**Kick-off: high-torque steering servo for 1/5-scale cars**

We supply a large manufacturer of 1/5-scale model cars, which renews our agreement each year. It needs a sealed position servo that drops into its existing steering tray. Plan for 50,000 a year.

**Performance**
- 60 kg·cm (5.9 N·m) at stall, anywhere from 6 to 8.4 V. The car's supply gives 9 A at most.
- 2 N·m held continuously. In still air at 25 °C the outside must stay below 70 °C.
- 270° of travel, and 400°/s unloaded at 8.4 V.
- Horns are 25 mm or longer. A crash can force the horn past its travel, and it must meet nothing there that breaks.
- It need not hold without power.

**Fit**
- Tray opening 66 × 31 mm, with a relief for the lead at one end. Four mounting points on 75 × 17 mm take 5.6 mm rubber bushings, pushed in from the ends.
- At most 35 mm below the tray's top face and 27 mm above it, all included.
- 180 g at most.
- The horn has an 18-tooth spline, 7.9 mm across, and an M3 screw. The spline and the lead are at the same end.
- Three-way receiver plug at 2.54 mm, with at least 250 mm of lead outside the servo. Command pulses run from 500 to 2,500 µs.

**Environment**
- Mud, spray and hose washing: IP66.

**Our shop**
We are a small-gear and plastics shop. Our injection tools open in a straight line, without side cores. Assembly is by hand at benches with small presses, so a piece that has a right way round must not go in the wrong way.

# The design

**What the horn asks of the motor**

The stall torque is 5.9 N·m, and it must be there at 6 V. Unloaded speed is 400°/s, or 66.7 rpm. A brushed motor of 24.4 mm diameter just fits a 30 mm wide body with metal round it. One of that size turns 18,600 rpm at 8.4 V, so the ratio is 18,600 / 66.7, about 279. It gives 4.2 mN·m an ampere beyond 0.3 A of idle current.

A worm stage would be compact, but if it halves the efficiency the motor must give 5.9 / (279 × 0.5) = 42 mN·m. That takes 10.4 A, and the supply stops at 9 A. It would also resist a forced horn, and its other gain, holding without power, is not asked for. I take spur gears, which I expect to pass 78% when greased.

The board limits the current to 7.5 A. The motor then gives 30 mN·m, and the spline up to 6.6 N·m. At 6 V, 0.88 Ω of motor, bridge and lead pass 6.8 A, which gives 5.9 N·m. That just reaches the target with a cold motor, if the gears do pass 78%. Every piece in the load path must carry 6.6 N·m.

**279 to 1 inside 26.6 mm**

Three stages would need 6.5 to 1 each. At module 0.6 even a 10-tooth pinion would then want a 65-tooth wheel, 39 mm across, and the cover is 26.6 mm wide inside. Four stages fit: 14:72, 12:53, 10:42 and 13:38, at modules 0.3, 0.4, 0.5 and 0.6. They stand on three axes in line, 13 and 15.3 mm apart. Gears 1 and 3 share one 3 mm pin, and gear 2 turns on a 2 mm pin directly above the motor.

That last choice puts the foot of gear 2's pin where the motor pinion is. The deck therefore bridges the pinion with a small tower, open toward wheel 1. Wheel 2 is hat-shaped and drops over the tower, so the stack stays low.

The last mesh decides the material. At 6.6 N·m the tooth force is 6.6 / 0.0114 = 579 N. Over 6 mm of face at module 0.6, with a form factor of 0.3, that is about 540 MPa in the wheel's root. Brass yields well below this. All wheels and the three free pinions are stainless 420. The pinions are hardened throughout and the last three wheels at their teeth. Wheel 1 sees 14 N and stays soft. The motor pinion sees the same 14 N and is brass.

I estimate the flank pressure in the last mesh at 1,750 MPa at stall and 960 MPa at 2 N·m. Stall is therefore a short load only, and the controller drops to 1.5 A after 3 s.

Each free pinion is hobbed from end to end. Its teeth are ground down at one end and pressed into a toothed bore in the wheel. The flanks carry the torque, so the press fit can be light and the thin pinions keep their bores. At this volume turned and hobbed gears suit our shop.

The shared pin carries 579 N from the last pinion and 229 N from wheel 3, both the same way. Treated as point loads, they bend it to about 1,100 MPa, so it is a hardened dowel. Its ends sit in brass bushes, which spread the load over 6 mm of nylon instead of 3 mm.

**The output and its bearings**

At 6.6 N·m a 25 mm horn pulls 264 N, about 8 mm above the middle of the upper bearing. With the link square to the horn and the tooth force added in the worst direction, the upper bearing takes about 690 N and the lower about 430 N. I choose 8 × 16 × 4 and 7 × 14 × 3.5 ball bearings, with static ratings of 710 and 510 N. The upper one has only 3% in hand, so a horn shorter than 25 mm must not be stalled. A larger bearing would need a wider turret round it.

The shaft carries the horn spline, 20 hub teeth and a D-shaped socket. Metal injection moulding forms all three at once. The shaft is then tapped, broached, hardened and ground. At the spline's root, 6.84 mm across round the M3 thread, stall twists it to about 110 MPa.

A crash must not meet a stop. There is none: the controller keeps the 270°, and shaft and potentiometer turn all the way round. The potentiometer has a 330° track, and its shaft keys into the output by one flat, so it goes in one way only.

**Getting heat out of a sealed box**

Driving 2 N·m against friction takes 2.5 A, and with a cold winding 2.5² × 0.88 = 5.5 W. The body has about 0.013 m² of surface. At 12 W/m²K it settles on average some 35 K above the air, near 60 °C.

The motor must reach that surface. It is bonded into a C-shaped cradle that faces about 820 mm² of the can. In nylon, 1.6 mm of cradle wall would add 5.5 × 0.0016 / (0.25 × 0.00082), about 43 K. In aluminium it adds almost nothing, and the 0.15 mm of adhesive adds 5 K. So the middle of the case is aluminium 6063. Its section is constant, which suits an extrusion, sawn to 19 mm, milled at both ends and anodised.

The gear cover, deck and bottom cover are PA6-GF30. All three release from straight-opening tools: seats step down in one direction, tall posts and bosses taper, and the tower's hollow opens downward. The ears belong to the gear cover, which holds the upper ends of shaft and pins. The lower ends load the deck, which passes its share on through the clamped joint and by its rim, 2 mm deep in the cover. With a 25 mm horn pointing out over the end, the worst mounting point takes 264 / 4 + 264 × 0.0442 / (4 × 0.0385), about 140 N sideways. The link pulls some 22 mm above the tray, which tips the servo and adds 264 × 0.022 / (2 × 0.017), about 170 N up or down.

**Keeping water out**

Each case joint has a 0.8 mm rubber loop in a 0.6 mm deep groove. The four case screws pass inside the loops, so each has an O-ring under its head, as have the two top screws. The output's O-ring lies in the cover above the bearing and is squeezed by 20%. A plain ground land turns in it, at 28 mm/s at most. The lead leaves through a rubber grommet, which the bottom cover's notch and the lower loop squeeze together.

**Board, wires and lead**

The board lies under the motor and is soldered to its two tabs. Two pegs on long posts of the deck place it first. The potentiometer's three wires have a loop and a keyed plug. The lead is soldered to the board and makes an arch inside, so the bottom cover can swing aside during soldering. Bearings, motor, potentiometer, pins, O-rings, screws and connectors are bought.

**Order of assembly**

- The deck gets its bush, gear pin, lower bearing and potentiometer, and drops into the case. The upper loop follows, then the motor from below.
- Gear 1 slides under the tower and the long pin goes through it. Gear 2, the output and gear 3 follow, each greased.
- The gear cover, with its bushes, O-ring and bearing, slides over shaft and pins. Two top screws pull it to the deck.
- The board goes on, then the bottom cover and four 35 mm screws.

For service, those four screws open the board's side. The gears need the two top screws out as well.

**Check against the brief**

- Stall torque: with a cold motor met by calculation from 6.6 V up, 6.6 N·m, but not shown at 6 V, where 5.9 N·m hangs on the guessed 78%. Missed at 6 V with a hot one: at 110 °C the winding's resistance is a third higher, which leaves about 4.5 N·m. The motor must be a stronger one, with 0.54 Ω cold instead of 0.8 Ω at the same torque an ampere. Hot it then passes 6 / (0.72 + 0.08) = 7.5 A, and the 6.6 N·m leave a tenth for magnets that weaken with heat, to be tested. Height leaves it 3.5 mm, and the spare 20 g must also carry a longer case and a larger bearing; whether that is enough has to be settled with its maker.
- Supply: met, 7.5 A against 9 A.
- Holding 2 N·m below 70 °C: missed by estimate. With the winding's cold resistance I estimate 60 °C outside and up to 110 °C in the winding. A winding that hot makes about 7 W, which would bring the outside to about 70 °C. The stronger motor brings this down to 2.5² × 0.80 = 5 W and a mean of 57 °C, to be tested. The aluminium, about a quarter of the surface, gets hotter than the nylon. Its temperature must be worked out, as with the can at 70 °C the controller cuts to 1.5 A, or 1.1 N·m.
- Travel: met, 270°. Speed: missed. 400°/s is the motor's free speed at 8.4 V over the ratio, with nothing left for the drag of grease and O-ring. The stronger motor must also turn faster by what that drag takes, to be measured; its torque an ampere then falls, so its resistance must fall further and the board's limit rise in step, within the supply's 9 A.
- 25 mm horn: missed. The upper bearing carries it only while the link pulls about square to the horn, and at most 9 mm above the bearing's middle. At 8 mm, 3% of the bearing's rating is left, and each millimetre higher adds 14 N. A slanting link uses up the 3%, and so does a gear train that passes 80% instead of the guessed 78%. The upper bearing therefore needs a higher rating and a wider turret, and both bearings must be worked out for the steering's worst angle.
- Forced horn: met as to stops, since there are none. Missed as to load: turning back a motor at 7.5 A takes about 0.030 × 279 / 0.78 = 10.7 N·m, which at 25 mm puts some 1,100 N on the upper bearing. Bearings, teeth and pins must be sized for that, and the shock on them tested.
- Tray: met but for the relief. The body is 65 × 30 mm in 66 × 31 mm, and the holes are 5.6 mm on 75 × 17 mm with slots to the ends. The grommet is 7.4 mm wide and stands out 5.3 mm; the buyer must be asked for the relief's size.
- Height: met with the motor as drawn, 31.5 mm of 35 below the tray's face, screw heads included, and 24 mm of 27 above it.
- Mass: met by estimate as drawn, 160 g against 180 g. It must be added up again with the new motor, case, bearings, gears and pins.
- Horn spline and screw, spline at the lead's end, plug and command pulses: met, with 18 teeth, 7.9 mm and M3. The tooth form isn't in the brief, and has to be taken from the buyer's horn. Lead: met, about 280 mm outside.
- IP66: to be tested.
- Assembly the right way round: met for motor and potentiometer. Missed for the sensor socket and the lead, which also fit the board turned by half a turn and must be keyed, and for wheels 1 and 3 and the output wheel, which need a lead-in on both sides. Wheel 2 can also be pressed onto its pinion upside down, and needs a press nest that takes it only the right way up. The potentiometer's shaft and its plug go in one way only, by a flat and a key. The motor and the potentiometer's body would otherwise fit when turned by half a turn, and a turned motor would run backwards. So the motor comes with only one hole for the deck's peg, and the deck has a rib where a turned potentiometer's lugs would lie. The rib stops it 4.2 mm short of its seat, and its screws reach only 4 mm past its ears.
- Tools: met, with no side cores in the injection tools. Volume: not shown. The hours for 400,000 hobbed gears a year and for the benches must be worked out.

The model that follows has none of the changes named here, and can't be released until they are made. The motor and the bearings come first, since case and turret depend on them.

design.py (build123d, millimetres) builds the pieces and their assembly, and ends with product, the parts list, where each made piece names the folder of its shop programs. Its other words: bodies: what moves as one, the first standing still; joins: how the copies of a body hold; joints: a tree, each at 0 in the pose drawn; couples: gears, screws, belts and cables; cables: drawn only; order: each copy with the way it comes from, and how far; show: about six seconds of the product at work; in_place: wound, tied or threaded where it sits; yearly: how many are made in a year; spec: the ratings, loads, sizes and flows of such a product; drives: what moves each axis. Part 1 of 2:

FILE: design.py
"""Digital servo: 60 kg cm, 6 to 8.4 V, 270 degrees. The case lies along y, with spline and lead at -y."""

import functools
import math
from collections import namedtuple

from build123d import *


# ---- Case ----
LENGTH, WIDTH, CORNER_R = 65, 30, 2.8
BASE_Z, LOWER_SEAM, UPPER_SEAM = 0.4, 10, 29  # above the floor, on which the screw heads stand
DRAFT = 0.5
LEAD_IN = 0.3
SCREW_INSET = 3
CASE_SCREWS = [(sx * (WIDTH / 2 - SCREW_INSET), sy * (LENGTH / 2 - SCREW_INSET)) for sy in (-1, 1) for sx in (-1, 1)]
TOP_SCREWS = [(11.6, -9.5), (-11.6, 4)]

Screw = namedtuple("Screw", "d pitch length head_d head_h pilot clear cord")  # cord: of the O-ring under its head
CASE_SCREW = Screw(2.5, 1.1, 35, 5, 2.4, 2, 2.7, 0.6)
TOP_SCREW = Screw(1.6, 0.7, 18, 3.4, 1.4, 1.3, 1.8, 0.5)
POT_SCREW = Screw(2, 0.9, 5, 3.5, 1.4, 1.6, 2.2, None)
HEAD_GLAND_W, HEAD_GLAND = 1.25, 0.75  # width and depth of that ring's gland, in cords

SEAL_CORD, SEAL_DEPTH = 0.8, 0.6
SEAL_LAND, SEAL_GROOVE = 0.6, 1.15  # from the outside in
SPIGOT = SEAL_LAND + SEAL_GROOVE  # inset of the recesses that centre deck and bottom cover
FIT = 0.05  # play a side of a spigot
TIGHT = 0.03  # interference of a press fit
RUN = 0.04  # play of a running fit
SLIP = 0.01  # play of a shaft in its ball bearing

# ---- Gear train: 279 to 1 ----
# The hob rounds the roots of the teeth, which are drawn sharp
Gear = namedtuple("Gear", "module teeth shift tip")
PRESSURE_ANGLE = 20
MOTOR_PINION, WHEEL_1 = Gear(0.3, 14, 0.5, 5.1), Gear(0.3, 72, -0.16, 22.1)
PINION_1, WHEEL_2 = Gear(0.4, 12, 0.45, 5.9), Gear(0.4, 53, -0.45, 21.6)
PINION_2, WHEEL_3 = Gear(0.5, 10, 0.45, 6.4), Gear(0.5, 42, -0.45, 21.5)
PINION_3, OUTPUT_WHEEL = Gear(0.6, 13, 0.5, 9.6), Gear(0.6, 38, -0.5, 23.4)
SPLINE, HUB = Gear(0.4, 18, 0.8, 8.2), Gear(0.5, 20, 0, 10)  # the output shaft's teeth for the horn and for its wheel
BACKLASH = 0.03  # off each gear's teeth
OUTPUT_Y = -19.2
CENTRE_Y = OUTPUT_Y + PINION_3.module * (PINION_3.teeth + OUTPUT_WHEEL.teeth) / 2
MOTOR_Y = CENTRE_Y + PINION_2.module * (PINION_2.teeth + WHEEL_3.teeth) / 2
TRAVEL = 135  # each way from the middle, kept by the controller; output and potentiometer turn all round, so a forced horn meets nothing

# Heights in the gear case count from the upper seam
DECK_BOTTOM, DECK_TOP = -3.3, -0.5
WHEEL_1_Z, WHEEL_1_FACE, PINION_1_L = -0.1, 1.2, 4
WHEEL_2_Z, WHEEL_2_FACE = 1.5, 2
HAT_D, HAT_BORE, HAT_DEPTH, HAT_WEB = 13, 9, 4, 2.3  # wheel 2 covers the pin support
PINION_2_Z = WHEEL_2_Z + HAT_DEPTH
PINION_3_Z, WHEEL_3_FACE, TRAIN_TOP = 4, 3.5, 14.2
THRUST_HUB_D, THRUST_HUB = 6.4, 0.3  # on pinion 3; keeps wheel 3 off the bushes' flanges
WHEEL_3_Z = TRAIN_TOP - THRUST_HUB - WHEEL_3_FACE
PINION_2_L, PINION_3_L = TRAIN_TOP - PINION_2_Z, TRAIN_TOP - PINION_3_Z
MOTOR_PINION_Z, MOTOR_PINION_L = -1.6, 3
END_PLAY = 0.1
EDGE = 0.15  # chamfer of the small turned pieces

Stub = namedtuple("Stub", "d pilot tight")  # a pinion's teeth, ground down, press into its wheel's toothed bore
STUB_1, STUB_2 = Stub(4.8, 4.3, 0.02), Stub(5.1, 4.4, 0.02)  # light, so that the hollow pinions keep their bores
STUB_3, OUTPUT_STUB = Stub(7.9, 7.1, 0.06), Stub(9.6, 8.85, 0.06)
SPINDLE_D, SPINDLE_L = 3, 20  # the pin of gears 1 and 3 stands on the motor's cradle, under a blind seat of the cover
SPINDLE_SEAT, SPINDLE_BORE = 3.03, 3.05  # in the bushes, in the ground pinions
PIN_D, PIN_L, PIN_Z = 2, 14, 2.9  # gear 2's pin, shut in between two blind seats
PIN_SEAT, PIN_BORE, PIN_TIGHT = 2.03, 2.1, 0.02  # in the bush, in the hardened pinion, and its grip in the deck
BUSH_D, BUSH_L, BUSH_FLANGE_D, BUSH_FLANGE = 6, 3, 7.5, 0.3

# At 6.6 N m on a 25 mm horn, teeth and a link square to the horn load the upper bearing with up to 690 N, and the lower with 430 N; a slanting link loads them more
Bearing = namedtuple("Bearing", "name bore outside width inner_ring static_newtons")
UPPER_BEARING, LOWER_BEARING = Bearing("L-1680", 8, 16, 4, 10.3, 710), Bearing("L-1470", 7, 14, 3.5, 9, 510)
SEAT_TIGHT = 0.05  # of their seats in nylon
UPPER_BEARING_Z, LOWER_BEARING_Z = 14.2, DECK_TOP - LOWER_BEARING.width
OUTPUT_WHEEL_Z, OUTPUT_FACE = 3.8, 6.2
NECK_D, FLANGE_D, FLANGE_T, COLLAR_D = 7.9, 11, 2, 8.6  # the output shaft's shoulders for lower bearing, wheel and upper bearing
SPLINE_D, SPLINE_TOP, SPLINE_CHAMFER = 7.9, 26.5, 0.4
LAND_TOP = 19.5  # up to here the shaft is plain and ground, for bearing and O-ring
HORN_SCREW_D, HORN_MOUTH = 3, 3.9  # M3
HORN_THREAD, HORN_TAP_DRILL, HORN_DRILLED = 7, 2.5, 9
SOCKET_FLAT, SOCKET_DEPTH = 1.5, 3.5  # the flat's distance from the axis: the potentiometer's D goes in one way only
SHAFT_CORE_L, SOCKET_STOCK = 18, 0.1  # the moulded core evens the wall; its mouth is broached to the socket
SHAFT_CORD, GLAND_D, GLAND_W = 1, 9.6, 1.2  # the greased O-ring lies in the cover, on the upper bearing; the land slides in it at 28 mm/s at most
GLAND_Z = UPPER_BEARING_Z + UPPER_BEARING.width

# ---- Gear cover, heights from the upper seam ----
COVER_WALL = 1.7
EAR_Z, EAR_T, EAR_SPAN, EAR_R = 2.5, 4, 82, 1.2
MOUNT_PITCH, MOUNT_D, MOUNT_SLOT = (17, 75), 5.6, 2.6  # 1/5-scale servo tray
RIB_T, RIB_H, RIB_L, RIB_TOE = 2, 2, 8, 0.3
SHOULDER = [(-LENGTH / 2, 12.7), (-23.1, 18.1), (-7.5, 18.1), (LENGTH / 2, 10.8)]  # (y, z) of the side's top edge
PAD_Z, PAD_W, PAD_DRAFT, PAD_R, PAD_FOOT = 19.2, 26.6, 1.5, 1.2, 10
PAD = [(-31.5, PAD_FOOT), (-31.4, 14.3), (-23.2, PAD_Z), (26.1, PAD_Z), (28.5, PAD_FOOT)]  # (y, z) of the raised top
BLEND, SMALL_BLEND, TURRET_BLEND = 0.4, 0.3, 0.6
TURRET_Z, TURRET_R, TURRET_CONE, TURRET_FOOT, TURRET_HOLE = 20.1, 8.8, 27, 14, 8.3
LUG_R, COUNTERBORE_D, COUNTERBORE = 3.1, 4.3, 1.5
BUTTON_AT, BUTTON_D, BUTTON_H = (5.7, 0.2), 6.2, 0.9
LABEL, LABEL_Y, LABEL_R, LABEL_T, LABEL_PLAY = (20.4, 16), 15.4, 1, 0.2, 0.15
CORNER_BOSS_R = 2.5
POST_R, POST_Z = 1.85, 4  # the top screws' posts meet the deck's here
BOSS_WALL, WEB_T = 1.5, 1.1
GEAR_GAP = 0.2

# ---- Gear deck ----
DECK_T, RIM_T, RIM_TOP, DECK_POST_R = 1.5, 1.1, 2, 1.65
TOWER_R, TOWER_BORE_R, TOWER_CEILING, TOWER_ROOF, TOWER_COLLAR_R = 4.2, 2.85, 1.7, 1.4, 2.1
PEGS, PEG_D, PEG_L, PEG_HOLE, PEG_POST_D = [(-5.2, -27.3), (5.2, -27.3)], 1.5, 1.4, 1.7, 3  # they place the board before it is soldered

# ---- Middle case ----
CASE_H = UPPER_SEAM - LOWER_SEAM
CASE_WALL, CRADLE_WALL, CRADLE_OPENING, CASE_BLEND = 2.6, 1.6, 90, 0.5
LOWER_RECESS = 1.5

# ---- Bottom cover ----
TRAY_H, TRAY_DRAFT, TRAY_EDGE_R = LOWER_SEAM - BASE_Z, 1, 0.8
TRAY_FLOOR, LIP_T = 1.3, 0.8
NOTCH_R = 2.7  # corner notches round the screw heads
REST_Y, REST_D, REST_PLAY = -27.3, 3, 0.2  # keeps the board on the deck's pegs

# ---- Motor, potentiometer and board ----
MOTOR_D, MOTOR_L, MOTOR_BOSS_D, MOTOR_BOSS_H, MOTOR_SHAFT_D = 24.4, 21, 6, 1.2, 2
REAR_BOSS_H, GLUE_GAP = 1, 0.15  # the board seats on the rear boss, clear of the can
MOTOR_HOLE_D, MOTOR_HOLE_R, MOTOR_HOLE_ANGLE, MOTOR_PEG_L = 2, 8.5, 45, 1.5
MOTOR_BORE = MOTOR_D + 2 * GLUE_GAP
TAB_X, TAB, TAB_L, TAB_HOLE = 8.5, (0.5, 2), 2.5, 2.5
POT_Z, POT_W, POT_H, POT_COLLAR_D, POT_SHAFT_D = -5.2, 13, 5, 10, 4
POT_SCREW_X, POT_EAR_T, POT_EAR_W = 9.3, 1, 4.6
POT_LUG_PITCH, POT_LUG_DROP, POT_LUG_L = 2.5, 4, 2
BOARD_T, BOARD_W, BOARD_FRONT, BOARD_BACK, BOARD_NOTCH_R = 1, 23.4, -29.2, 14.5, 4.6
BOARD_Z = UPPER_SEAM + DECK_BOTTOM - MOTOR_L - REAR_BOSS_H - BOARD_T
LEAD_PADS, LEAD_HOLE = [(x, -13) for x in (-2.6, 0, 2.6)], 1.2  # ground, supply, signal
SENSOR_AT, SENSOR_PITCH, SENSOR_HOLE = (9.7, -19.6), 1.25, 0.5  # Molex PicoBlade, three ways
SENSOR_PADS = [(SENSOR_AT[0], SENSOR_AT[1] + k * SENSOR_PITCH) for k in (-1, 0, 1)]  # 5 V, wiper, ground
SENSOR_SOCKET, SENSOR_PLUG, SENSOR_KEY = (3.2, 5.5, 4.2), (1.5, 4.3, 4), 2
SENSOR_OFFSET, SENSOR_FLOOR = -0.45, 1.6  # of the socket's middle from its pins, and of the plug above the board
POT_WIRE_D, POT_WIRE_BEND = 0.8, 2.8

# ---- Lead ----
LEAD_Z, CORE_D, CORE_PITCH = 7.8, 1.5, 1.55
ARCH_R, ARCH_Z = 3 * CORE_D, 12.6  # slack inside the case: the bottom cover swings aside while the board is soldered
GROMMET_NOSE, GROMMET_FLANGE = (6.3, 3.2), (7.4, 4.4)
GROMMET_NOTCH, GROMMET_NECK, GROMMET_INNER = (6.3, 3.2), (7.2, 3.7), (8.6, 4.4)  # the notch and the case seal squeeze the neck
GROMMET_FLANGE_T, GROMMET_L, CORE_WEB, CORE_HOLE = 1.1, 5.3, 0.7, 1.3  # the holes grip the cores
PLUG_W, PLUG_T, PLUG_L, PLUG_GRIP_L, PLUG_PITCH, PLUG_CRIMP = 7.8, 2.6, 14.2, 4.4, 2.54, 3  # JR servo plug
PLUG_PLANE = Plane((-12.4, -50.4, 3.7), x_dir=(-0.3, 0.6, -0.7), z_dir=(0.6, 0.65, 0.3))
TIE_AT, TIE_R, TIE_W, TIE_T, TIE_TURNS = (-31.3, -59, 6), 4.5, 1.9, 0.7, 1.9
# The hank: the middle core's place, and the side on which the brown core lies
HANK = [((-0.6, -44.6, 7.6), (-0.9, 0, -0.4)), ((2, -50.2, 4), (-0.6, 0.2, -0.8)), ((-0.3, -55.8, 2.4), (-0.2, 0.3, -0.9)),
        ((-7, -60, 2.3), (0, 0.5, -0.9)), ((-18, -60.6, 2.3), (0, 0.8, -0.6)), ((-31, -59.8, 3.3), (0, 1, -0.1)),
        ((-42, -60.2, 1.8), (0, 1, 0)), ((-53, -59.4, 0.9), (0, 1, 0.1)), ((-59.5, -58.4, 4.4), (0, 1, 0)),
        ((-60.3, -57.4, 11), (0, 1, -0.1)), ((-55.4, -56, 15.4), (0, 1, -0.3)), ((-48.7, -55.2, 14.6), (0, 1, -0.2)),
        ((-40, -56.3, 11.4), (0, 1, -0.2)), ((-31, -58, 8.5), (0, 1, -0.2)), ((-22, -57, 8.9), (0, 1, -0.4)),
        ((-11, -54, 15), (0, 1, -0.4)), ((-4.2, -53, 18.3), (0, 1, -0.4)), ((2, -54.2, 16.6), (0.1, 1, -0.3)),
        ((2.1, -56.4, 11), (0.1, 1, -0.2)), ((-4.3, -58, 7.7), (0, 1, -0.2)), ((-17, -58.4, 6.7), (0, 1, -0.1)),
        ((-31, -58.4, 6.8), (0, 1, -0.1)), ((-40, -57.1, 9.4), (0, 1, -0.2)), ((-48.7, -55.8, 12.9), (0, 1, -0.2)),
        ((-54.8, -56.5, 13.7), (0, 1, -0.3)), ((-58.6, -57.8, 10.4), (0, 1, -0.1)), ((-57.8, -58.6, 5.3), (0, 1, 0)),
        ((-52.4, -59, 2.6), (0, 1, 0.1)), ((-42, -58.9, 3.5), (0, 1, 0)), ((-31, -58.2, 5), (0, 1, -0.1)),
        ((-22, -57.5, 3.9), (0, 0.9, -0.4)), ((-16.3, -54.4, 3.1), (-0.3, 0.6, -0.7))]


def outline(inset=0):
    """Width, length and corner radius of the case's outline, so far inside it."""
    return WIDTH - 2 * inset, LENGTH - 2 * inset, max(CORNER_R - inset, 1)


def level(z):
    return Plane.XY.offset(z)


def tan(degrees):
    return math.tan(math.radians(degrees))


def polar(r, radians):
    return r * math.cos(radians), r * math.sin(radians)


# ---- Gears ----
@functools.cache
def tooth_gaps(gear):
    """What the hob takes away: a ring round involute teeth, one of which stands on +x."""
    pitch_r, angle, step = gear.module * gear.teeth / 2, math.radians(PRESSURE_ANGLE), 2 * math.pi / gear.teeth
    base_r, root_r, tip_r = pitch_r * math.cos(angle), pitch_r + gear.module * (gear.shift - 1.25), gear.tip / 2 + 0.02
    at_pitch = (gear.module * (math.pi / 2 + 2 * gear.shift * math.tan(angle)) - BACKLASH) / (2 * pitch_r)

    def half_tooth(r):
        roll = math.acos(min(base_r / r, 1))
        return at_pitch + (math.tan(angle) - angle) - (math.tan(roll) - roll)

    start = max(root_r, base_r)
    radii = [start + (tip_r - start) * (k / 4) ** 1.5 for k in range(5)]
    with BuildLine() as tooth:
        for side in (-1, 1):
            flank = Spline(*[polar(r, side * half_tooth(r)) for r in radii])
            if root_r < base_r:
                Line(polar(root_r, side * half_tooth(start)), flank @ 0)
        Line(polar(tip_r, -half_tooth(tip_r)), flank @ 1)
        ThreePointArc(*[polar(root_r, a) for a in (half_tooth(start), step / 2, step - half_tooth(start))])
    teeth = Wire([edge.rotate(Axis.Z, math.degrees(k * step)) for k in range(gear.teeth) for edge in tooth.edges()])
    return Face(Wire.make_circle(tip_r + 1), [teeth])


def toothed_bore(pinion, stub):
    """The bore of a wheel, tight on its pinion's stub teeth."""
    gaps = tooth_gaps(pinion)
    with BuildSketch() as bore:
        Circle((stub.d - stub.tight) / 2)
        add(gaps, mode=Mode.SUBTRACT)
        Circle(stub.pilot / 2)
    return bore.sketch


def half_section(bore, steps, edge=EDGE):
    """Half the section of a turned piece whose steps (diameter, top) rise from z = 0; outer corners are chamfered."""
    points, z0 = [(bore / 2, 0)], 0
    for k, (d, z1) in enumerate(steps):
        below, above = steps[k - 1][0] if k else 0, steps[k + 1][0] if k + 1 < len(steps) else 0
        cut = lambda other: 0 if 0.3 < d - other < 2 * edge + 0.5 else min(edge, (z1 - z0) / 3, (d - other) / 2)  # a narrow shoulder stays whole
        points += [(d / 2 - cut(below), z0), (d / 2, z0 + cut(below))] if d > below else [(d / 2, z0)]
        points += [(d / 2, z1 - cut(above)), (d / 2 - cut(above), z1)] if d > above else [(d / 2, z1)]
        z0 = z1
    points.append((bore / 2, z0))
    return [p for p, q in zip(points, [None, *points]) if q is None or math.dist(p, q) > 1e-6]


def turned(bore, steps, edge=EDGE, mouths=(0, 0)):
    """mouths: the diameters to which the bore is countersunk, below and above."""
    (r, _), *outside, (_, top) = half_section(bore, steps, edge)
    below, above = [[(d / 2, z), (r, z + way * (d / 2 - r))] if d else [(r, z)] for d, z, way in zip(mouths, (0, top), (1, -1))]
    with BuildSketch(Plane.XZ) as section:
        Polygon(*below[::-1], *outside, *above, align=None)
    return section.sketch


def mouth(bore):
    return bore + 2 * LEAD_IN


MOTOR_PINION_STEPS = [(MOTOR_PINION.tip, MOTOR_PINION_L)]
PINION_1_STEPS = [(STUB_1.d, WHEEL_1_FACE), (PINION_1.tip, PINION_1_L)]
PINION_2_STEPS = [(STUB_2.d, HAT_WEB), (PINION_2.tip, PINION_2_L)]
PINION_3_STEPS = [(PINION_3.tip, WHEEL_3_Z - PINION_3_Z), (STUB_3.d, PINION_3_L - THRUST_HUB), (THRUST_HUB_D, PINION_3_L)]
WHEEL_1_STEPS = [(WHEEL_1.tip, WHEEL_1_FACE)]
WHEEL_2_STEPS = [(WHEEL_2.tip, WHEEL_2_FACE), (HAT_D, HAT_DEPTH + HAT_WEB)]
WHEEL_3_STEPS = [(WHEEL_3.tip, WHEEL_3_FACE)]
OUTPUT_WHEEL_STEPS = [(OUTPUT_WHEEL.tip, OUTPUT_FACE)]
OUTPUT_STEPS = [(d, z - LOWER_BEARING_Z) for d, z in [
    (LOWER_BEARING.bore - SLIP, DECK_TOP), (NECK_D, OUTPUT_WHEEL_Z - FLANGE_T), (FLANGE_D, OUTPUT_WHEEL_Z), (OUTPUT_STUB.d, OUTPUT_WHEEL_Z + OUTPUT_FACE),
    (COLLAR_D, UPPER_BEARING_Z - END_PLAY), (UPPER_BEARING.bore - SLIP, LAND_TOP), (SPLINE_D, SPLINE_TOP)]]
OUTPUT_L, DRILL_POINT = SPLINE_TOP - LOWER_BEARING_Z, 140
BUSH_STEPS = [(BUSH_FLANGE_D, BUSH_FLANGE), (BUSH_D + 2 * TIGHT, BUSH_L)]  # a straight knurl, drawn as its outer cylinder


def make_motor_pinion():
    with BuildPart() as pinion:
        revolve(turned(MOTOR_SHAFT_D, MOTOR_PINION_STEPS), Axis.Z)
        extrude(tooth_gaps(MOTOR_PINION), MOTOR_PINION_L, mode=Mode.SUBTRACT)
    return pinion.part


def make_pinion_1():
    with BuildPart() as pinion:
        revolve(turned(SPINDLE_BORE, PINION_1_STEPS, mouths=(0, mouth(SPINDLE_BORE))), Axis.Z)
        extrude(tooth_gaps(PINION_1), PINION_1_L, mode=Mode.SUBTRACT)
    return pinion.part


def make_pinion_2():
    with BuildPart() as pinion:
        revolve(turned(PIN_BORE, PINION_2_STEPS, mouths=(mouth(PIN_BORE), 0)), Axis.Z)
        extrude(tooth_gaps(PINION_2), PINION_2_L, mode=Mode.SUBTRACT)
    return pinion.part


def make_pinion_3():
    with BuildPart() as pinion:
        revolve(turned(SPINDLE_BORE, PINION_3_STEPS, mouths=(mouth(SPINDLE_BORE), 0)), Axis.Z)
        extrude(tooth_gaps(PINION_3), PINION_3_L, mode=Mode.SUBTRACT)
    return pinion.part


def make_wheel_1():
    with BuildPart() as wheel:
        revolve(turned(STUB_1.pilot, WHEEL_1_STEPS, mouths=(0, STUB_1.d)), Axis.Z)
        extrude(tooth_gaps(WHEEL_1), WHEEL_1_FACE, mode=Mode.SUBTRACT)
        extrude(toothed_bore(PINION_1, STUB_1), WHEEL_1_FACE, mode=Mode.SUBTRACT)
    return wheel.part


def make_wheel_2():
    with BuildPart() as wheel:
        revolve(turned(STUB_2.pilot, WHEEL_2_STEPS, mouths=(0, STUB_2.d)), Axis.Z)
        with BuildSketch():
            Circle(HAT_BORE / 2)
        extrude(amount=HAT_DEPTH, mode=Mode.SUBTRACT)
        extrude(tooth_gaps(WHEEL_2), WHEEL_2_FACE, mode=Mode.SUBTRACT)
        extrude(toothed_bore(PINION_2, STUB_2), HAT_DEPTH + HAT_WEB, mode=Mode.SUBTRACT)
    return wheel.part


def make_wheel_3():
    with BuildPart() as wheel:
        revolve(turned(STUB_3.pilot, WHEEL_3_STEPS, mouths=(STUB_3.d, 0)), Axis.Z)
        extrude(tooth_gaps(WHEEL_3), WHEEL_3_FACE, mode=Mode.SUBTRACT)
        extrude(toothed_bore(PINION_3, STUB_3), WHEEL_3_FACE, mode=Mode.SUBTRACT)
    return wheel.part


def d_section(play=0):
    """The output shaft's socket with its one flat, or with play what goes into it."""
    with BuildSketch() as section:
        Circle((POT_SHAFT_D - play) / 2)
        with Locations((SOCKET_FLAT - play / 2, 0)):
            Rectangle(POT_SHAFT_D, POT_SHAFT_D, align=(Align.MIN, Align.CENTER), mode=Mode.SUBTRACT)
    return section.sketch


def shaft_hollow():
    """The output shaft's moulded core, with its lead-in."""
    section = d_section(2 * SOCKET_STOCK)
    with BuildPart() as hollow:
        extrude(section, SHAFT_CORE_L, taper=DRAFT / 2)
        Cone(mouth(POT_SHAFT_D) / 2, mouth(POT_SHAFT_D) / 2 - 1, 1, align=(Align.CENTER, Align.CENTER, Align.MIN))
    return hollow.part


def output_body(steps=OUTPUT_STEPS):
    """The shaft's outside. The spline's gaps run out in a cone, over which the O-ring slides onto its land."""
    _, _, (_, hub_foot), (_, hub_top), _, (_, land_top), _ = steps
    *rest, _, _, end = half_section(0, steps, LEAD_IN)
    hub_gaps, spline_gaps = tooth_gaps(HUB).moved(Pos(Z=hub_foot)), tooth_gaps(SPLINE).moved(Pos(Z=land_top))
    with BuildPart() as body:
        with BuildSketch(Plane.XZ):
            Polygon(*rest, (SPLINE_D / 2, OUTPUT_L - SPLINE_CHAMFER), (SPLINE_D / 2 - SPLINE_CHAMFER, OUTPUT_L), end, align=None)
        revolve(axis=Axis.Z)
        extrude(hub_gaps, hub_top - hub_foot, mode=Mode.SUBTRACT)
        extrude(spline_gaps, OUTPUT_L - land_top, mode=Mode.SUBTRACT)
        with Locations((0, 0, land_top)):
            Cone(SPLINE_D / 2, SPLINE_D / 2 - 1, 1, align=(Align.CENTER, Align.CENTER, Align.MIN))
    return body.part


def make_output_shaft():
    body, hollow, socket, point = output_body(), shaft_hollow(), d_section(), 1 / tan(DRILL_POINT / 2)
    with BuildPart() as shaft:
        add(body)
        add(hollow, mode=Mode.SUBTRACT)
        extrude(socket, SOCKET_DEPTH, mode=Mode.SUBTRACT)
        with BuildSketch(Plane.XZ):  # horn screw's thread
            r, core = HORN_SCREW_D / 2, HORN_TAP_DRILL / 2
            Polygon(*[(x, OUTPUT_L - deep) for x, deep in [(0, 0), (0, HORN_DRILLED + core * point), (core, HORN_DRILLED), (core, HORN_THREAD),
                                                           (r, HORN_THREAD), (r, HORN_MOUTH / 2 - r), (HORN_MOUTH / 2, 0)]], align=None)
        revolve(axis=Axis.Z, mode=Mode.SUBTRACT)
    return shaft.part


def make_output_wheel():
    with BuildPart() as wheel:
        revolve(turned(OUTPUT_STUB.pilot, OUTPUT_WHEEL_STEPS, mouths=(OUTPUT_STUB.d, 0)), Axis.Z)
        extrude(tooth_gaps(OUTPUT_WHEEL), OUTPUT_FACE, mode=Mode.SUBTRACT)
        extrude(toothed_bore(HUB, OUTPUT_STUB), OUTPUT_FACE, mode=Mode.SUBTRACT)
    return wheel.part


def make_spindle_bush():
    with BuildPart() as bush:
        revolve(turned(SPINDLE_SEAT, BUSH_STEPS, LEAD_IN, (mouth(SPINDLE_SEAT), 0)), Axis.Z)
    return bush.part


def make_pin_bush():
    with BuildPart() as bush:
        revolve(turned(PIN_SEAT, BUSH_STEPS, LEAD_IN, (mouth(PIN_SEAT), 0)), Axis.Z)
    return bush.part


# ---- Gear cover ----
def side_view(points, foot):
    """The area under a line of (y, z) points, down to the height foot."""
    with BuildSketch(Plane.YZ) as view:
        ends = [(y, foot) for y, z in (points[0], points[-1]) if z > foot]
        Polygon(*ends, *points[::-1], align=None)
    return view.sketch


def lowered(points, wall):
    """The same line of (y, z) points, a wall further in."""
    normals = [Vector(b[1] - a[1], a[0] - b[0]).normalized() for a, b in zip(points, points[1:])]
    moved = [Vector(p) + (m + n) * (wall / (1 + m.dot(n))) for p, m, n in zip(points, [normals[0], *normals], [*normals, normals[-1]])]
    return [(p.X, p.Y) for p in moved]


def raised_top(wall=0):
    """The pad that rises from the cover's shoulder, or with a wall the room in it."""
    line = lowered(PAD, wall)
    top, foot = PAD_W / 2 - wall, PAD_W / 2 - wall + (PAD_Z - PAD_FOOT) * tan(PAD_DRAFT)
    with BuildPart() as pad:
        extrude(side_view(line, min(z for _, z in line)), WIDTH, both=True)
        with BuildSketch(Plane.XZ):
            Polygon((-foot, PAD_FOOT), (foot, PAD_FOOT), (top, PAD_Z), (-top, PAD_Z), align=None)
        extrude(amount=LENGTH, both=True, mode=Mode.INTERSECT)
        fillet([e for e in pad.edges() if abs(e.tangent_at().Z) > 0.9], PAD_R)
        if not wall:
            with BuildSketch(level(PAD_FOOT)):
                with Locations(*TOP_SCREWS):
                    Circle(LUG_R)
            extrude(amount=PAD_Z - PAD_FOOT, taper=DRAFT)
            tops = [f for f in pad.faces().filter_by(GeomType.PLANE) if f.normal_at().Z > 0.7]
            fillet([e for f in tops for e in f.edges() if abs(e.center().X) > 1 or e.center().Y < PAD[1][0] + 1 or e.center().Y > 0], BLEND)
    return pad.part


def ears():
    """Both ears as one plate, with their slotted holes and ribs."""
    top, end = EAR_Z + EAR_T, LENGTH / 2
    with BuildPart() as rib:
        with BuildSketch(Plane.YZ):
            Polygon((0, EAR_Z), (end + RIB_L, EAR_Z), (end + RIB_L, top + RIB_TOE), (end, top + RIB_H), (0, top + RIB_H), align=None)
            mirror(about=Plane.YZ)
        extrude(amount=RIB_T / 2, both=True)
        fillet([e for e in rib.edges() if e.center().Z > top and abs(e.center().X) > RIB_T / 4], SMALL_BLEND)
    with BuildPart() as plate:
        with BuildSketch(level(EAR_Z)):
            RectangleRounded(WIDTH, EAR_SPAN, EAR_R)
            with GridLocations(*MOUNT_PITCH, 2, 2):
                Circle(MOUNT_D / 2, mode=Mode.SUBTRACT)
            with GridLocations(MOUNT_PITCH[0], EAR_SPAN, 2, 2):
                Rectangle(MOUNT_SLOT, MOUNT_D, mode=Mode.SUBTRACT)
        extrude(amount=EAR_T, taper=DRAFT)
        fillet(plate.edges().group_by(Axis.Z)[-1], SMALL_BLEND)
        add(rib.part)
    return plate.part


@functools.cache
def gear_cover_skin():
    """The cover as a solid, with all that its outside shows."""
    pad, plate, end = raised_top(), ears(), LENGTH / 2
    with BuildPart() as skin:
        with BuildSketch(level(EAR_Z)):
            RectangleRounded(*outline())
        extrude(amount=PAD_Z, taper=DRAFT)
        extrude(side_view(SHOULDER, 0), WIDTH, both=True, mode=Mode.INTERSECT)
        shoulder = [f for f in skin.faces().filter_by(GeomType.PLANE) if f.normal_at().Z > 0.7]
        fillet([e for f in shoulder for e in f.edges() if abs(e.center().X) > 1 or abs(e.center().Y) > end - 1], BLEND)
        with BuildSketch():
            RectangleRounded(*outline())
        extrude(amount=EAR_Z)
        add(pad)
        fillet(skin.edges(Select.NEW), SMALL_BLEND)
        add(plate)
        fillet([e for e in skin.edges() if abs(e.center().Z - EAR_Z - EAR_T) < 0.01 and end - CORNER_R < abs(e.center().Y) < end], SMALL_BLEND)  # the ears' roots

        # Turret and round boss
        with Locations((0, OUTPUT_Y, TURRET_FOOT)):
            rise = TURRET_Z - TURRET_FOOT
            Cone(TURRET_R + rise * tan(TURRET_CONE), TURRET_R, rise, align=(Align.CENTER, Align.CENTER, Align.MIN))
        fillet(skin.edges(Select.NEW), TURRET_BLEND)
        with BuildSketch(level(PAD_Z)):
            with Locations(BUTTON_AT):
                Circle(BUTTON_D / 2)
        extrude(amount=BUTTON_H)
        fillet([e for e in skin.edges().filter_by(GeomType.CIRCLE) if e.center().Z > PAD_Z + BUTTON_H - 0.01], TURRET_BLEND)

        # Recesses for label and screw heads
        with BuildSketch(level(PAD_Z)):
            with Locations((0, LABEL_Y)):
                RectangleRounded(LABEL[0] + 2 * LABEL_PLAY, LABEL[1] + 2 * LABEL_PLAY, LABEL_R + LABEL_PLAY)
        extrude(amount=-LABEL_T, mode=Mode.SUBTRACT)
        with BuildSketch(level(PAD_Z)):
            with Locations(*TOP_SCREWS):
                Circle(COUNTERBORE_D / 2)
        extrude(amount=-COUNTERBORE, mode=Mode.SUBTRACT)
        with BuildSketch(level(PAD_Z - COUNTERBORE)):
            with Locations(*TOP_SCREWS):
                Circle(TOP_SCREW.d / 2 + HEAD_GLAND_W * TOP_SCREW.cord)
        extrude(amount=-HEAD_GLAND * TOP_SCREW.cord, mode=Mode.SUBTRACT)
        with BuildSketch(level(PAD_Z)):
            with Locations(*TOP_SCREWS):
                Circle(TOP_SCREW.clear / 2)
        extrude(amount=-COUNTERBORE - BOSS_WALL, mode=Mode.SUBTRACT)
    return skin.part


def seat(at, d, z, depth, lead=LEAD_IN):
    """A round seat with a lead-in: it opens at the height z and runs depth up, or down if that is negative."""
    way = math.copysign(1, depth)
    with BuildPart() as tool:
        with BuildSketch(Plane.XZ.offset(-at[1])):
            Polygon(*[(at[0] + r, z + h) for r, h in [(0, 0), (d / 2 + lead, 0), (d / 2, way * lead), (d / 2, depth), (0, depth)]], align=None)
        revolve(axis=Axis((*at, 0), (0, 0, 1)))
    return tool.part


BUSH_SEAT_Z = TRAIN_TOP + END_PLAY + BUSH_FLANGE


@functools.cache
def gear_cover_room():
    """All that is hollow in the cover."""
    pad_room = raised_top(COVER_WALL)
    output, bushes = (0, OUTPUT_Y), [(0, CENTRE_Y), (0, MOTOR_Y)]
    seats = [seat(output, UPPER_BEARING.outside - SEAT_TIGHT, UPPER_BEARING_Z, UPPER_BEARING.width),
             seat(output, mouth(UPPER_BEARING.inner_ring), GLAND_Z, EDGE, EDGE / 2),  # clears the inner ring
             seat(output, GLAND_D, GLAND_Z + EDGE, GLAND_W - EDGE, EDGE),
             seat(output, TURRET_HOLE, GLAND_Z + GLAND_W, UPPER_BEARING.width, EDGE),
             *[seat(at, BUSH_D, BUSH_SEAT_Z, BUSH_L - BUSH_FLANGE + END_PLAY) for at in bushes]]
    with BuildPart() as room:
        with BuildSketch():
            RectangleRounded(*outline(COVER_WALL))
        extrude(amount=PAD_Z, taper=DRAFT)
        extrude(side_view(lowered(SHOULDER, COVER_WALL), 0), WIDTH, both=True, mode=Mode.INTERSECT)
        add(pad_room)
        with BuildSketch():  # the end wall is hollowed for the output wheel
            with Locations(output):
                Circle(OUTPUT_WHEEL.tip / 2 + GEAR_GAP + 0.1)
        extrude(amount=OUTPUT_WHEEL_Z + OUTPUT_FACE + 0.5, taper=DRAFT)

        # Bosses and webs hang from the ceiling
        with BuildSketch(level(PAD_Z)):
            with Locations(*CASE_SCREWS):
                Circle(CORNER_BOSS_R + PAD_Z * tan(DRAFT))
        extrude(amount=-PAD_Z, taper=DRAFT, mode=Mode.SUBTRACT)
        with BuildSketch(level(PAD_Z)):
            with Locations(*[(x + math.copysign(0.5, x), y) for x, y in TOP_SCREWS]):
                SlotCenterToCenter(1, 2 * (POST_R + (PAD_Z - POST_Z) * tan(DRAFT)))
        extrude(amount=POST_Z - PAD_Z, taper=DRAFT, mode=Mode.SUBTRACT)
        with BuildSketch(level(PAD_Z)):  # floors of the counterbores
            with Locations(*TOP_SCREWS):
                Circle(LUG_R)
        extrude(amount=-COUNTERBORE - BOSS_WALL, taper=DRAFT, mode=Mode.SUBTRACT)
        with BuildSketch(level(PAD_Z)):
            with Locations(output):
                Circle(UPPER_BEARING.outside / 2 + BOSS_WALL)
        extrude(amount=UPPER_BEARING_Z - PAD_Z, taper=DRAFT, mode=Mode.SUBTRACT)
        with BuildSketch(level(PAD_Z)):
            with Locations(*bushes):
                Circle(BUSH_D / 2 + BOSS_WALL)
        extrude(amount=BUSH_SEAT_Z - PAD_Z, taper=DRAFT, mode=Mode.SUBTRACT)
        with BuildSketch(level(PAD_Z)):
            with Locations((0, (OUTPUT_Y + MOTOR_Y) / 2)):
                Rectangle(WEB_T, MOTOR_Y - OUTPUT_Y)
            with Locations(output, *bushes):
                Rectangle(WIDTH, WEB_T)
        extrude(amount=BUSH_SEAT_Z + 0.5 - PAD_Z, mode=Mode.SUBTRACT)

        # Seats and holes
        add(seats)
        with BuildSketch(level(POST_Z)):
            with Locations(*TOP_SCREWS):
                Circle(TOP_SCREW.clear / 2 + (PAD_Z - POST_Z) * tan(DRAFT))
        extrude(amount=PAD_Z - COUNTERBORE - BOSS_WALL - POST_Z, taper=DRAFT)
        for screws, (_, shoulder) in [(CASE_SCREWS[:2], SHOULDER[0]), (CASE_SCREWS[2:], SHOULDER[-1])]:
            with BuildSketch():
                with Locations(*screws):
                    Circle(CASE_SCREW.pilot / 2 + FIT)
            extrude(amount=shoulder - 1, taper=DRAFT)
    return room.part


def make_gear_cover():
    skin, room = gear_cover_skin(), gear_cover_room()
    with BuildPart() as cover:
        add(skin)
        add(room, mode=Mode.SUBTRACT)
    return cover.part


def make_label():
    with BuildPart() as label:
        with BuildSketch():
            RectangleRounded(*LABEL, LABEL_R)
        extrude(amount=LABEL_T)
    return label.part


# ---- Gear deck ----
def deck_outline(inset=0):
    """Fills the case's recess, and passes inside the cover's corner bosses."""
    with BuildSketch() as plan:
        Rectangle(*outline(SPIGOT + FIT + inset)[:2])
        with Locations(*CASE_SCREWS):
            Circle(CORNER_BOSS_R + GEAR_GAP + inset, mode=Mode.SUBTRACT)
    return plan.sketch


def pinion_room():
    """The hollow of the pin support, which centres the motor's boss and covers its pinion."""
    with BuildPart() as room:
        add(seat((0, MOTOR_Y), MOTOR_BOSS_D + RUN, DECK_BOTTOM, MOTOR_BOSS_H + END_PLAY))
        with BuildSketch(level(DECK_BOTTOM)):
            with Locations((0, MOTOR_Y)):
                Circle(TOWER_BORE_R + 0.05)
        extrude(amount=TOWER_CEILING - DECK_BOTTOM, taper=DRAFT)
    return room.part


def deck_seats():
    return [seat((0, OUTPUT_Y), LOWER_BEARING.outside - SEAT_TIGHT, DECK_TOP, -LOWER_BEARING.width), seat((0, CENTRE_Y), BUSH_D, DECK_TOP, DECK_BOTTOM - DECK_TOP)]


def make_gear_deck():
    output, centre, motor = (0, OUTPUT_Y), (0, CENTRE_Y), (0, MOTOR_Y)
    plan, inside, underside = deck_outline(), deck_outline(RIM_T), DECK_TOP - DECK_T
    pot_screws = [(x, OUTPUT_Y) for x in (-POT_SCREW_X, POT_SCREW_X)]
    tower_top = PINION_2_Z - END_PLAY
    hollows = [pinion_room(), *deck_seats(), seat(motor, PIN_D - PIN_TIGHT, tower_top, PIN_Z - tower_top, EDGE)]
    with BuildPart() as deck:
        # Plate, with a rim above and below
        with BuildSketch(level(DECK_TOP), mode=Mode.PRIVATE) as middle:
            add(plan)
        extrude(middle.sketch, RIM_TOP - DECK_TOP, taper=DRAFT)
        extrude(middle.sketch, DECK_BOTTOM - DECK_TOP, taper=DRAFT)
        ends = deck.faces().sort_by(Axis.Z)
        chamfer(ends[0].edges() + ends[-1].edges(), LEAD_IN)
        with BuildSketch(level(RIM_TOP)):
            add(inside)
        extrude(amount=DECK_TOP - RIM_TOP, taper=DRAFT, mode=Mode.SUBTRACT)
        with BuildSketch(level(DECK_BOTTOM)):
            add(inside)
        extrude(amount=underside - DECK_BOTTOM, taper=DRAFT, mode=Mode.SUBTRACT)

        # Underneath: bosses and webs, against which motor and potentiometer seat
        with BuildSketch(level(underside)):
            with Locations(centre, motor):
                Circle(BUSH_D / 2 + BOSS_WALL)
            with Locations((0, (OUTPUT_Y + MOTOR_Y) / 2)):
                Rectangle(WEB_T, MOTOR_Y - OUTPUT_Y)
            with Locations(output, centre, motor):
                Rectangle(WIDTH - 2 * SPIGOT - RIM_T, WEB_T)
        extrude(amount=DECK_BOTTOM - underside)
        with BuildSketch(level(underside)):
            with Locations(output):
                Circle(LOWER_BEARING.outside / 2 + BOSS_WALL)
                SlotCenterToCenter(2 * POT_SCREW_X, 2 * POT_SCREW.d + 0.2)
        extrude(amount=POT_Z - underside, taper=DRAFT)

        # Rib that meets the lugs of a turned potentiometer, and keeps it out of its screws' reach
        with BuildSketch(level(POT_Z)):
            with Locations((0, OUTPUT_Y - (POT_W + POT_LUG_L) / 2)):
                Rectangle(PEG_POST_D, WEB_T)
        extrude(amount=POT_EAR_T - POT_SCREW.length - POT_LUG_DROP, taper=DRAFT)

        # Peg that turns the motor's tabs to their holes in the board
        peg = Vector(motor) + polar(MOTOR_HOLE_R, math.radians(MOTOR_HOLE_ANGLE))
        for radius, top, length, taper in [(MOTOR_HOLE_D / 2 + 0.6, underside, underside - DECK_BOTTOM, DRAFT), (MOTOR_HOLE_D / 2 - 2 * FIT, DECK_BOTTOM, MOTOR_PEG_L, 5)]:
            with BuildSketch(level(top)):
                with Locations(peg):
                    Circle(radius)
            extrude(amount=-length, taper=taper)

        # Posts for the top screws
        with BuildSketch(level(DECK_TOP), mode=Mode.PRIVATE) as posts:
            with Locations(*TOP_SCREWS):
                Circle(DECK_POST_R)
            add(plan, mode=Mode.INTERSECT)
        extrude(posts.sketch, POST_Z - DECK_TOP, taper=DRAFT)
        extrude(posts.sketch, DECK_BOTTOM - DECK_TOP, taper=DRAFT)

        # Pin support: a bridge over the motor pinion, open toward wheel 1
        with BuildSketch(level(DECK_TOP)):
            with Locations(motor):
                Circle(TOWER_R)
            with Locations((0, MOTOR_Y - TOWER_R - 1)):
                Rectangle(2 * TOWER_R, 2 * TOWER_R, mode=Mode.SUBTRACT)
        extrude(amount=TOWER_CEILING + TOWER_ROOF - DECK_TOP, taper=DRAFT)
        with BuildSketch(level(TOWER_CEILING)):
            with Locations(motor):
                Circle(TOWER_BORE_R)
        extrude(amount=tower_top - LEAD_IN - TOWER_CEILING, taper=DRAFT)
        with BuildSketch(level(tower_top)):
            with Locations(motor):
                Circle(TOWER_COLLAR_R)
        extrude(amount=-LEAD_IN)

        # Long posts, whose pegs place the board
        post_end = BOARD_Z + BOARD_T - UPPER_SEAM
        with BuildSketch(level(underside)):
            with Locations(*PEGS):
                Rectangle(WEB_T, PEG_POST_D, align=(Align.CENTER, Align.MAX))
        extrude(amount=DECK_BOTTOM + LEAD_IN - underside)
        for d, top, length, taper in [(PEG_POST_D, underside, underside - post_end, DRAFT), (PEG_D, post_end, PEG_L, 2 * DRAFT)]:
            with BuildSketch(level(top)):
                with Locations(*PEGS):
                    Circle(d / 2)
            extrude(amount=-length, taper=taper)
        chamfer(deck.edges().group_by(Axis.Z)[0], LEAD_IN)

        add(hollows, mode=Mode.SUBTRACT)
        with Locations((*output, DECK_TOP)):
            Hole(POT_COLLAR_D / 2 + FIT)
        with Locations(*pot_screws):
            Hole(POT_SCREW.pilot / 2)
        with Locations(*TOP_SCREWS):
            Hole(TOP_SCREW.pilot / 2)
    return deck.part


# ---- Middle case ----
def case_section(bore=MOTOR_BORE):
    """The extruded section: four open screw channels and a C-shaped cradle for the motor."""
    cradle_r = MOTOR_BORE / 2 + CRADLE_WALL
    with BuildSketch() as cradle:
        with Locations((0, MOTOR_Y)):
            Circle(cradle_r)
            Polygon((0, 0), (WIDTH * tan(CRADLE_OPENING / 2), WIDTH), (-WIDTH * tan(CRADLE_OPENING / 2), WIDTH), align=None, mode=Mode.SUBTRACT)
    with BuildSketch() as section:
        RectangleRounded(*outline())
        Rectangle(*outline(CASE_WALL)[:2], mode=Mode.SUBTRACT)
        add(cradle.sketch)
        with Locations(*CASE_SCREWS):
            Circle(CASE_SCREW.clear / 2, mode=Mode.SUBTRACT)
        with Locations((0, MOTOR_Y)):
            Circle(bore / 2, mode=Mode.SUBTRACT)
        fillet([v for v in section.vertices() if abs(math.dist((v.X, v.Y), (0, MOTOR_Y)) - cradle_r) < 0.01], CASE_BLEND)
    return section.sketch


RECESS = (*outline(SPIGOT)[:2], 1.6)


def make_middle_case():
    with BuildPart() as case:
        extrude(case_section(), CASE_H)
        with BuildSketch(level(CASE_H)):
            RectangleRounded(*RECESS)
        extrude(amount=DECK_BOTTOM, mode=Mode.SUBTRACT)
        with BuildSketch(level(CASE_H)):  # with the deck's rim, this rebate makes the upper seal's groove
            RectangleRounded(*outline(SEAL_LAND))
        extrude(amount=-SEAL_DEPTH, mode=Mode.SUBTRACT)
        with BuildSketch():
            RectangleRounded(*RECESS)
        extrude(amount=LOWER_RECESS, mode=Mode.SUBTRACT)
        add(seat((0, MOTOR_Y), MOTOR_BORE, LOWER_RECESS, CASE_H), mode=Mode.SUBTRACT)
    return case.part


# ---- Bottom cover, heights from the lower seam ----
TRAY_WALL = SPIGOT + FIT + LIP_T
NOTCH_Z = CASE_SCREW.head_h - LOWER_SEAM


@functools.cache
def bottom_cover_skin():
    with BuildPart() as skin:
        with BuildSketch():
            RectangleRounded(*outline())
        extrude(amount=-TRAY_H, taper=TRAY_DRAFT)
        fillet(skin.edges().group_by(Axis.Z)[0], TRAY_EDGE_R)
        with BuildSketch(level(NOTCH_Z)):
            with Locations(*[(x + math.copysign(NOTCH_R, x), y + math.copysign(NOTCH_R, y)) for x, y in CASE_SCREWS]):
                RectangleRounded(4 * NOTCH_R, 4 * NOTCH_R, NOTCH_R)
        extrude(amount=-TRAY_H, mode=Mode.SUBTRACT)
        fillet([e for e in skin.edges(Select.NEW) if e.center().Z < NOTCH_Z - 0.01], BLEND)
        with BuildSketch(level(NOTCH_Z)):
            with Locations(*CASE_SCREWS):
                Circle(CASE_SCREW.d / 2 + HEAD_GLAND_W * CASE_SCREW.cord)
        extrude(amount=HEAD_GLAND * CASE_SCREW.cord, mode=Mode.SUBTRACT)
    return skin.part


def make_bottom_cover():
    skin, floor, board = bottom_cover_skin(), TRAY_FLOOR - TRAY_H, BOARD_Z - LOWER_SEAM
    with BuildPart() as cover:
        add(skin)

        # Seal groove and centring lip
        with BuildSketch():
            RectangleRounded(*outline(SEAL_LAND))
        extrude(amount=-SEAL_DEPTH, mode=Mode.SUBTRACT)
        with BuildSketch(level(-SEAL_DEPTH)):
            Rectangle(*outline(SPIGOT + FIT)[:2])
            Rectangle(*outline(TRAY_WALL)[:2], mode=Mode.SUBTRACT)
            with Locations(*CASE_SCREWS):
                Rectangle(2 * SCREW_INSET, 2 * SCREW_INSET, mode=Mode.SUBTRACT)
        extrude(amount=SEAL_DEPTH + LOWER_RECESS - END_PLAY)
        tips = cover.edges().group_by(Axis.Z)[-1]
        chamfer([e for e in tips if min(WIDTH / 2 - abs(e.center().X), LENGTH / 2 - abs(e.center().Y)) < SPIGOT + 2 * FIT], LEAD_IN)

        # The hollow, with a boss over each screw head
        with BuildSketch(level(-SEAL_DEPTH)):
            Rectangle(*outline(TRAY_WALL)[:2])
        extrude(amount=floor + SEAL_DEPTH, taper=TRAY_DRAFT, mode=Mode.SUBTRACT)
        for radius, bottom, top in [(NOTCH_R + TRAY_FLOOR, floor, NOTCH_Z + TRAY_FLOOR), (NOTCH_R + 0.1, NOTCH_Z + TRAY_FLOOR, -SEAL_DEPTH)]:
            with BuildPart(mode=Mode.ADD):
                with BuildSketch(level(bottom)):
                    with Locations(*CASE_SCREWS):
                        Circle(radius)
                extrude(amount=top - bottom, taper=TRAY_DRAFT)
                add(skin, mode=Mode.INTERSECT)
                with BuildSketch(level(bottom)):
                    Rectangle(*outline(SPIGOT)[:2])
                extrude(amount=TRAY_H, mode=Mode.INTERSECT)
        with Locations(*CASE_SCREWS):
            Hole(CASE_SCREW.clear / 2)

        # Rest under the board's free end
        with BuildSketch(level(floor)):
            with Locations((0, REST_Y)):
                Circle(REST_D / 2)
        extrude(amount=board - REST_PLAY - floor)

        # Notch for the grommet
        with Locations((0, -LENGTH / 2, LEAD_Z - GROMMET_NOTCH[1] / 2 - LOWER_SEAM)):
            Box(GROMMET_NOTCH[0], 4 * TRAY_WALL, TRAY_H, align=(Align.CENTER, Align.CENTER, Align.MIN), mode=Mode.SUBTRACT)
    return cover.part


def lead_section():
    """The way for three cores side by side, which their insulation joins."""
    with BuildSketch(Plane.XZ) as section:
        Rectangle(2 * CORE_PITCH, CORE_WEB)
        with GridLocations(CORE_PITCH, 0, 3, 1):
            Circle(CORE_HOLE / 2)
    return section.sketch


def make_grommet():
    """Its origin lies on the lead, in the case's end face."""
    end, lead = Plane.XZ, lead_section()
    with BuildPart() as grommet:
        with BuildSketch(end):
            RectangleRounded(*GROMMET_FLANGE, 0.6)
        extrude(amount=GROMMET_FLANGE_T)
        with BuildSketch(end):
            RectangleRounded(*GROMMET_NOSE, 0.5)
        extrude(amount=GROMMET_L)
        fillet(grommet.edges().group_by(Axis.Y)[0], LEAD_IN)
        with BuildSketch(end):
            Rectangle(*GROMMET_NECK)
        extrude(amount=-TRAY_WALL - 0.1)
        with BuildSketch(end.offset(-TRAY_WALL - 0.1)):  # inner flange
            RectangleRounded(*GROMMET_INNER, 0.6)
        extrude(amount=-GROMMET_FLANGE_T)
        extrude(lead, 2 * GROMMET_L, both=True, mode=Mode.SUBTRACT)
    return grommet.part


SEAL_PATH = outline(SEAL_LAND + FIT + SEAL_CORD / 2)


def make_case_seal():
    with BuildSketch() as plan:
        RectangleRounded(*SEAL_PATH)
    with BuildPart() as seal:
        with BuildSketch(Plane.XZ):
            with Locations((SEAL_PATH[0] / 2, 0)):
                Circle(SEAL_CORD / 2)
        sweep(path=plan.sketch.wire())
    return seal.part


def make_board():
    with BuildPart() as board:
        with BuildSketch():
            with Locations((0, (BOARD_FRONT + BOARD_BACK) / 2)):
                RectangleRounded(BOARD_W, BOARD_BACK - BOARD_FRONT, 1)
            with Locations(*CASE_SCREWS):
                Circle(BOARD_NOTCH_R, mode=Mode.SUBTRACT)
        extrude(amount=BOARD_T)
        tabs = [(x, MOTOR_Y) for x in (-TAB_X, TAB_X)]
        for places, d in [(tabs, TAB_HOLE), (PEGS, PEG_HOLE), (LEAD_PADS, LEAD_HOLE), (SENSOR_PADS, SENSOR_HOLE)]:
            with Locations(*places):
                Hole(d / 2)
    return board.part


# ---- Bought parts ----
def make_motor():
    with BuildPart() as motor:
        with BuildSketch():
            Circle(MOTOR_D / 2)
        extrude(amount=-MOTOR_L)
        fillet(motor.edges().filter_by(GeomType.CIRCLE), 0.8)
        with BuildSketch(level(MOTOR_BOSS_H)):
            Circle(MOTOR_BOSS_D / 2)
        extrude(amount=-MOTOR_BOSS_H - MOTOR_L - REAR_BOSS_H)
        with BuildSketch(level(-MOTOR_L)):
            with GridLocations(2 * TAB_X, 0, 2, 1):
                Rectangle(*TAB)
        extrude(amount=-TAB_L)
        with Locations((0, 0, MOTOR_BOSS_H)):
            Hole((MOTOR_SHAFT_D + RUN) / 2, MOTOR_BOSS_H + MOTOR_L + REAR_BOSS_H / 2)
        with PolarLocations(MOTOR_HOLE_R, 1, start_angle=MOTOR_HOLE_ANGLE):  # only one, so that the motor goes in one way
            Hole(MOTOR_HOLE_D / 2, MOTOR_PEG_L + 0.5)
    return motor.part


def make_motor_shaft():
    seat_z = MOTOR_PINION_Z - DECK_BOTTOM
    with BuildPart() as shaft:
        with BuildSketch(level(-MOTOR_L)):
            Circle(MOTOR_SHAFT_D / 2)
        extrude(amount=MOTOR_L + seat_z)
        with BuildSketch(level(seat_z)):  # knurl for the pinion, drawn as its outer cylinder
            Circle((MOTOR_SHAFT_D + TIGHT) / 2)
        extrude(amount=MOTOR_PINION_L)
        chamfer(shaft.edges().sort_by(Axis.Z)[-1], EDGE)
    return shaft.part


def make_potentiometer():
    with BuildPart() as pot:
        with BuildSketch():
            RectangleRounded(POT_W, POT_W, 2)
        extrude(amount=-POT_H)
        with BuildSketch():
            SlotCenterToCenter(2 * POT_SCREW_X, POT_EAR_W)
            with GridLocations(2 * POT_SCREW_X, 0, 2, 1):
                Circle(POT_SCREW.clear / 2, mode=Mode.SUBTRACT)
        extrude(amount=-POT_EAR_T)
        with BuildSketch():
            Circle(POT_COLLAR_D / 2)
        extrude(amount=0.8)
        with Locations((0, POT_W / 2, -POT_LUG_DROP)), GridLocations(POT_LUG_PITCH, 0, 3, 1):
            Box(1.2, POT_LUG_L, 0.4, align=(Align.CENTER, Align.MIN, Align.CENTER))
        with Locations((0, 0, 1)):
            Hole((POT_SHAFT_D + RUN) / 2, POT_H)
    return pot.part

def make_potentiometer_shaft():
    shoulder = LOWER_BEARING_Z - POT_Z - END_PLAY
    section = d_section(SLIP).moved(Pos(Z=shoulder))
    with BuildPart() as shaft:
        extrude(section, SOCKET_DEPTH - GEAR_GAP)
        chamfer(shaft.edges().group_by(Axis.Z)[-1], LEAD_IN)
        with BuildSketch(level(shoulder)):
            Circle(POT_SHAFT_D / 2)
        extrude(amount=-POT_H)
    return shaft.part


def sensor_plug_section(tight=0):
    """A rib on one side keys it."""
    with BuildSketch() as section:
        Rectangle(SENSOR_PLUG[0], SENSOR_PLUG[1] + tight)
        with Locations((SENSOR_OFFSET - SENSOR_SOCKET[0] / 2, 0)):
            Rectangle(SENSOR_SOCKET[0] / 2, SENSOR_KEY, align=(Align.MIN, Align.CENTER))
    return section.sketch


def make_sensor_socket():
    """Its origin lies on the board, at the middle pin."""
    pocket = sensor_plug_section().moved(Pos(Z=SENSOR_FLOOR))
    with BuildPart() as socket:
        with Locations((SENSOR_OFFSET, 0)):
            Box(*SENSOR_SOCKET, align=(Align.CENTER, Align.CENTER, Align.MIN))
        extrude(pocket, SENSOR_PLUG[2], mode=Mode.SUBTRACT)
        with BuildSketch():
            with GridLocations(0, SENSOR_PITCH, 1, 3):
                Circle(SENSOR_HOLE / 2 - FIT)
        extrude(amount=-BOARD_T - 0.5)
    return socket.part


def make_sensor_plug():
    section = sensor_plug_section(TIGHT)
    with BuildPart() as plug:
        extrude(section, SENSOR_PLUG[2])
        chamfer(plug.edges().group_by(Axis.Z)[0], LEAD_IN)
        with Locations((0, 0, SENSOR_PLUG[2])), GridLocations(0, SENSOR_PITCH, 1, 3):
            Hole(POT_WIRE_D / 2 + FIT, 1)
    return plug.part


def make_inner_ring(bearing):
    with BuildPart() as ring:
        revolve(turned(bearing.bore, [(bearing.inner_ring, bearing.width)], 0.05), Axis.Z)
    return ring.part


def make_outer_ring(bearing):  # with balls and cage
    with BuildPart() as ring:
        revolve(turned(bearing.inner_ring + 2 * FIT, [(bearing.outside, bearing.width)]), Axis.Z)
        with BuildSketch(level(0), level(bearing.width)):
            Circle(bearing.outside / 2 - 0.6)
        extrude(amount=EDGE, both=True, mode=Mode.SUBTRACT)
    return ring.part


def make_gear_pin():
    with BuildPart() as pin:
        revolve(turned(0, [(PIN_D, PIN_L)], PIN_D / 10), Axis.Z)
    return pin.part


def make_centre_pin():
    with BuildPart() as pin:
        revolve(turned(0, [(SPINDLE_D, SPINDLE_L)], LEAD_IN), Axis.Z)
    return pin.part


def make_o_ring(bore, cord):
    with BuildPart() as ring:
        Torus((bore + cord) / 2, cord / 2)
    return ring.part


def make_screw(screw):
    """Thread-forming pan head screw with a cross recess."""
    with BuildPart() as part:
        with BuildSketch():
            Circle(screw.head_d / 2)
        extrude(amount=screw.head_h)
        fillet(part.edges().sort_by(Axis.Z)[-1], screw.head_d / 4)
        with BuildSketch():
            Circle(screw.d / 2)
        extrude(amount=-screw.length)
        chamfer(part.edges().sort_by(Axis.Z)[0], screw.d / 6)
        arm, deep = 0.3 * screw.head_d, 0.7 * screw.head_h
        with BuildSketch(Plane.XZ, Plane.YZ):
            Polygon((-arm, screw.head_h), (-arm / 3, screw.head_h - deep), (arm / 3, screw.head_h - deep), (arm, screw.head_h), align=None)
        extrude(amount=screw.d / 9, both=True, mode=Mode.SUBTRACT)
    return part.part


def make_plug():
    """The lead enters at z = 0."""
    with BuildPart() as plug:
        with BuildSketch() as nose:
            Rectangle(PLUG_W, PLUG_T)
            chamfer(nose.vertices().group_by(Axis.Y)[0], 0.6)  # keys it in the receiver
        extrude(amount=PLUG_L)
        with BuildSketch():
            RectangleRounded(PLUG_W + 0.3, PLUG_T + 0.3, 0.3)
        extrude(amount=PLUG_GRIP_L)
        with BuildSketch(level(PLUG_L)):
            with GridLocations(PLUG_PITCH, 0, 3, 1):
                Rectangle(1, 1)
        extrude(amount=-6, mode=Mode.SUBTRACT)
        with BuildSketch():
            with GridLocations(PLUG_PITCH, 0, 3, 1):
                Rectangle(1.9, 1.9)
        extrude(amount=PLUG_CRIMP, mode=Mode.SUBTRACT)
        with Locations((0, -PLUG_T / 2, 0.65 * PLUG_L)), GridLocations(PLUG_PITCH, 0, 3, 1):  # windows of the contacts' latches
            Box(1.4, 1, 3, mode=Mode.SUBTRACT)
    return plug.part


def make_twist_tie():
    pitch = TIE_W + 0.2
    with BuildPart() as tie:
        with BuildLine():
            turns = Helix(pitch, TIE_TURNS * pitch, TIE_R, center=(0, 0, -TIE_TURNS * pitch / 2))
        with BuildSketch(Plane(turns @ 0, x_dir=(1, 0, 0), z_dir=turns % 0)):
            Ellipse(TIE_T / 2, TIE_W / 2)
        sweep(path=turns, is_frenet=True)
    return tie.part


# ---- Places ----
def meshed(turn, gear, mate, toward):
    """The turn of a mate that lies in the direction toward, and whose teeth fall into this gear's gaps."""
    return toward + 180 + 180 / mate.teeth - (turn - toward) * gear.teeth / mate.teeth


OUTPUT_TURN = 90  # mid travel: the potentiometer's flat faces the motor
GEAR_3_TURN = meshed(OUTPUT_TURN, OUTPUT_WHEEL, PINION_3, 90)
GEAR_2_TURN = meshed(GEAR_3_TURN, WHEEL_3, PINION_2, 90)
GEAR_1_TURN = meshed(GEAR_2_TURN, WHEEL_2, PINION_1, -90)
MOTOR_TURN = meshed(GEAR_1_TURN, WHEEL_1, MOTOR_PINION, 90)


def on_axis(y, height, turn=0, flipped=False):
    return Location((0, y, UPPER_SEAM + height), (180 * flipped, 0, turn))
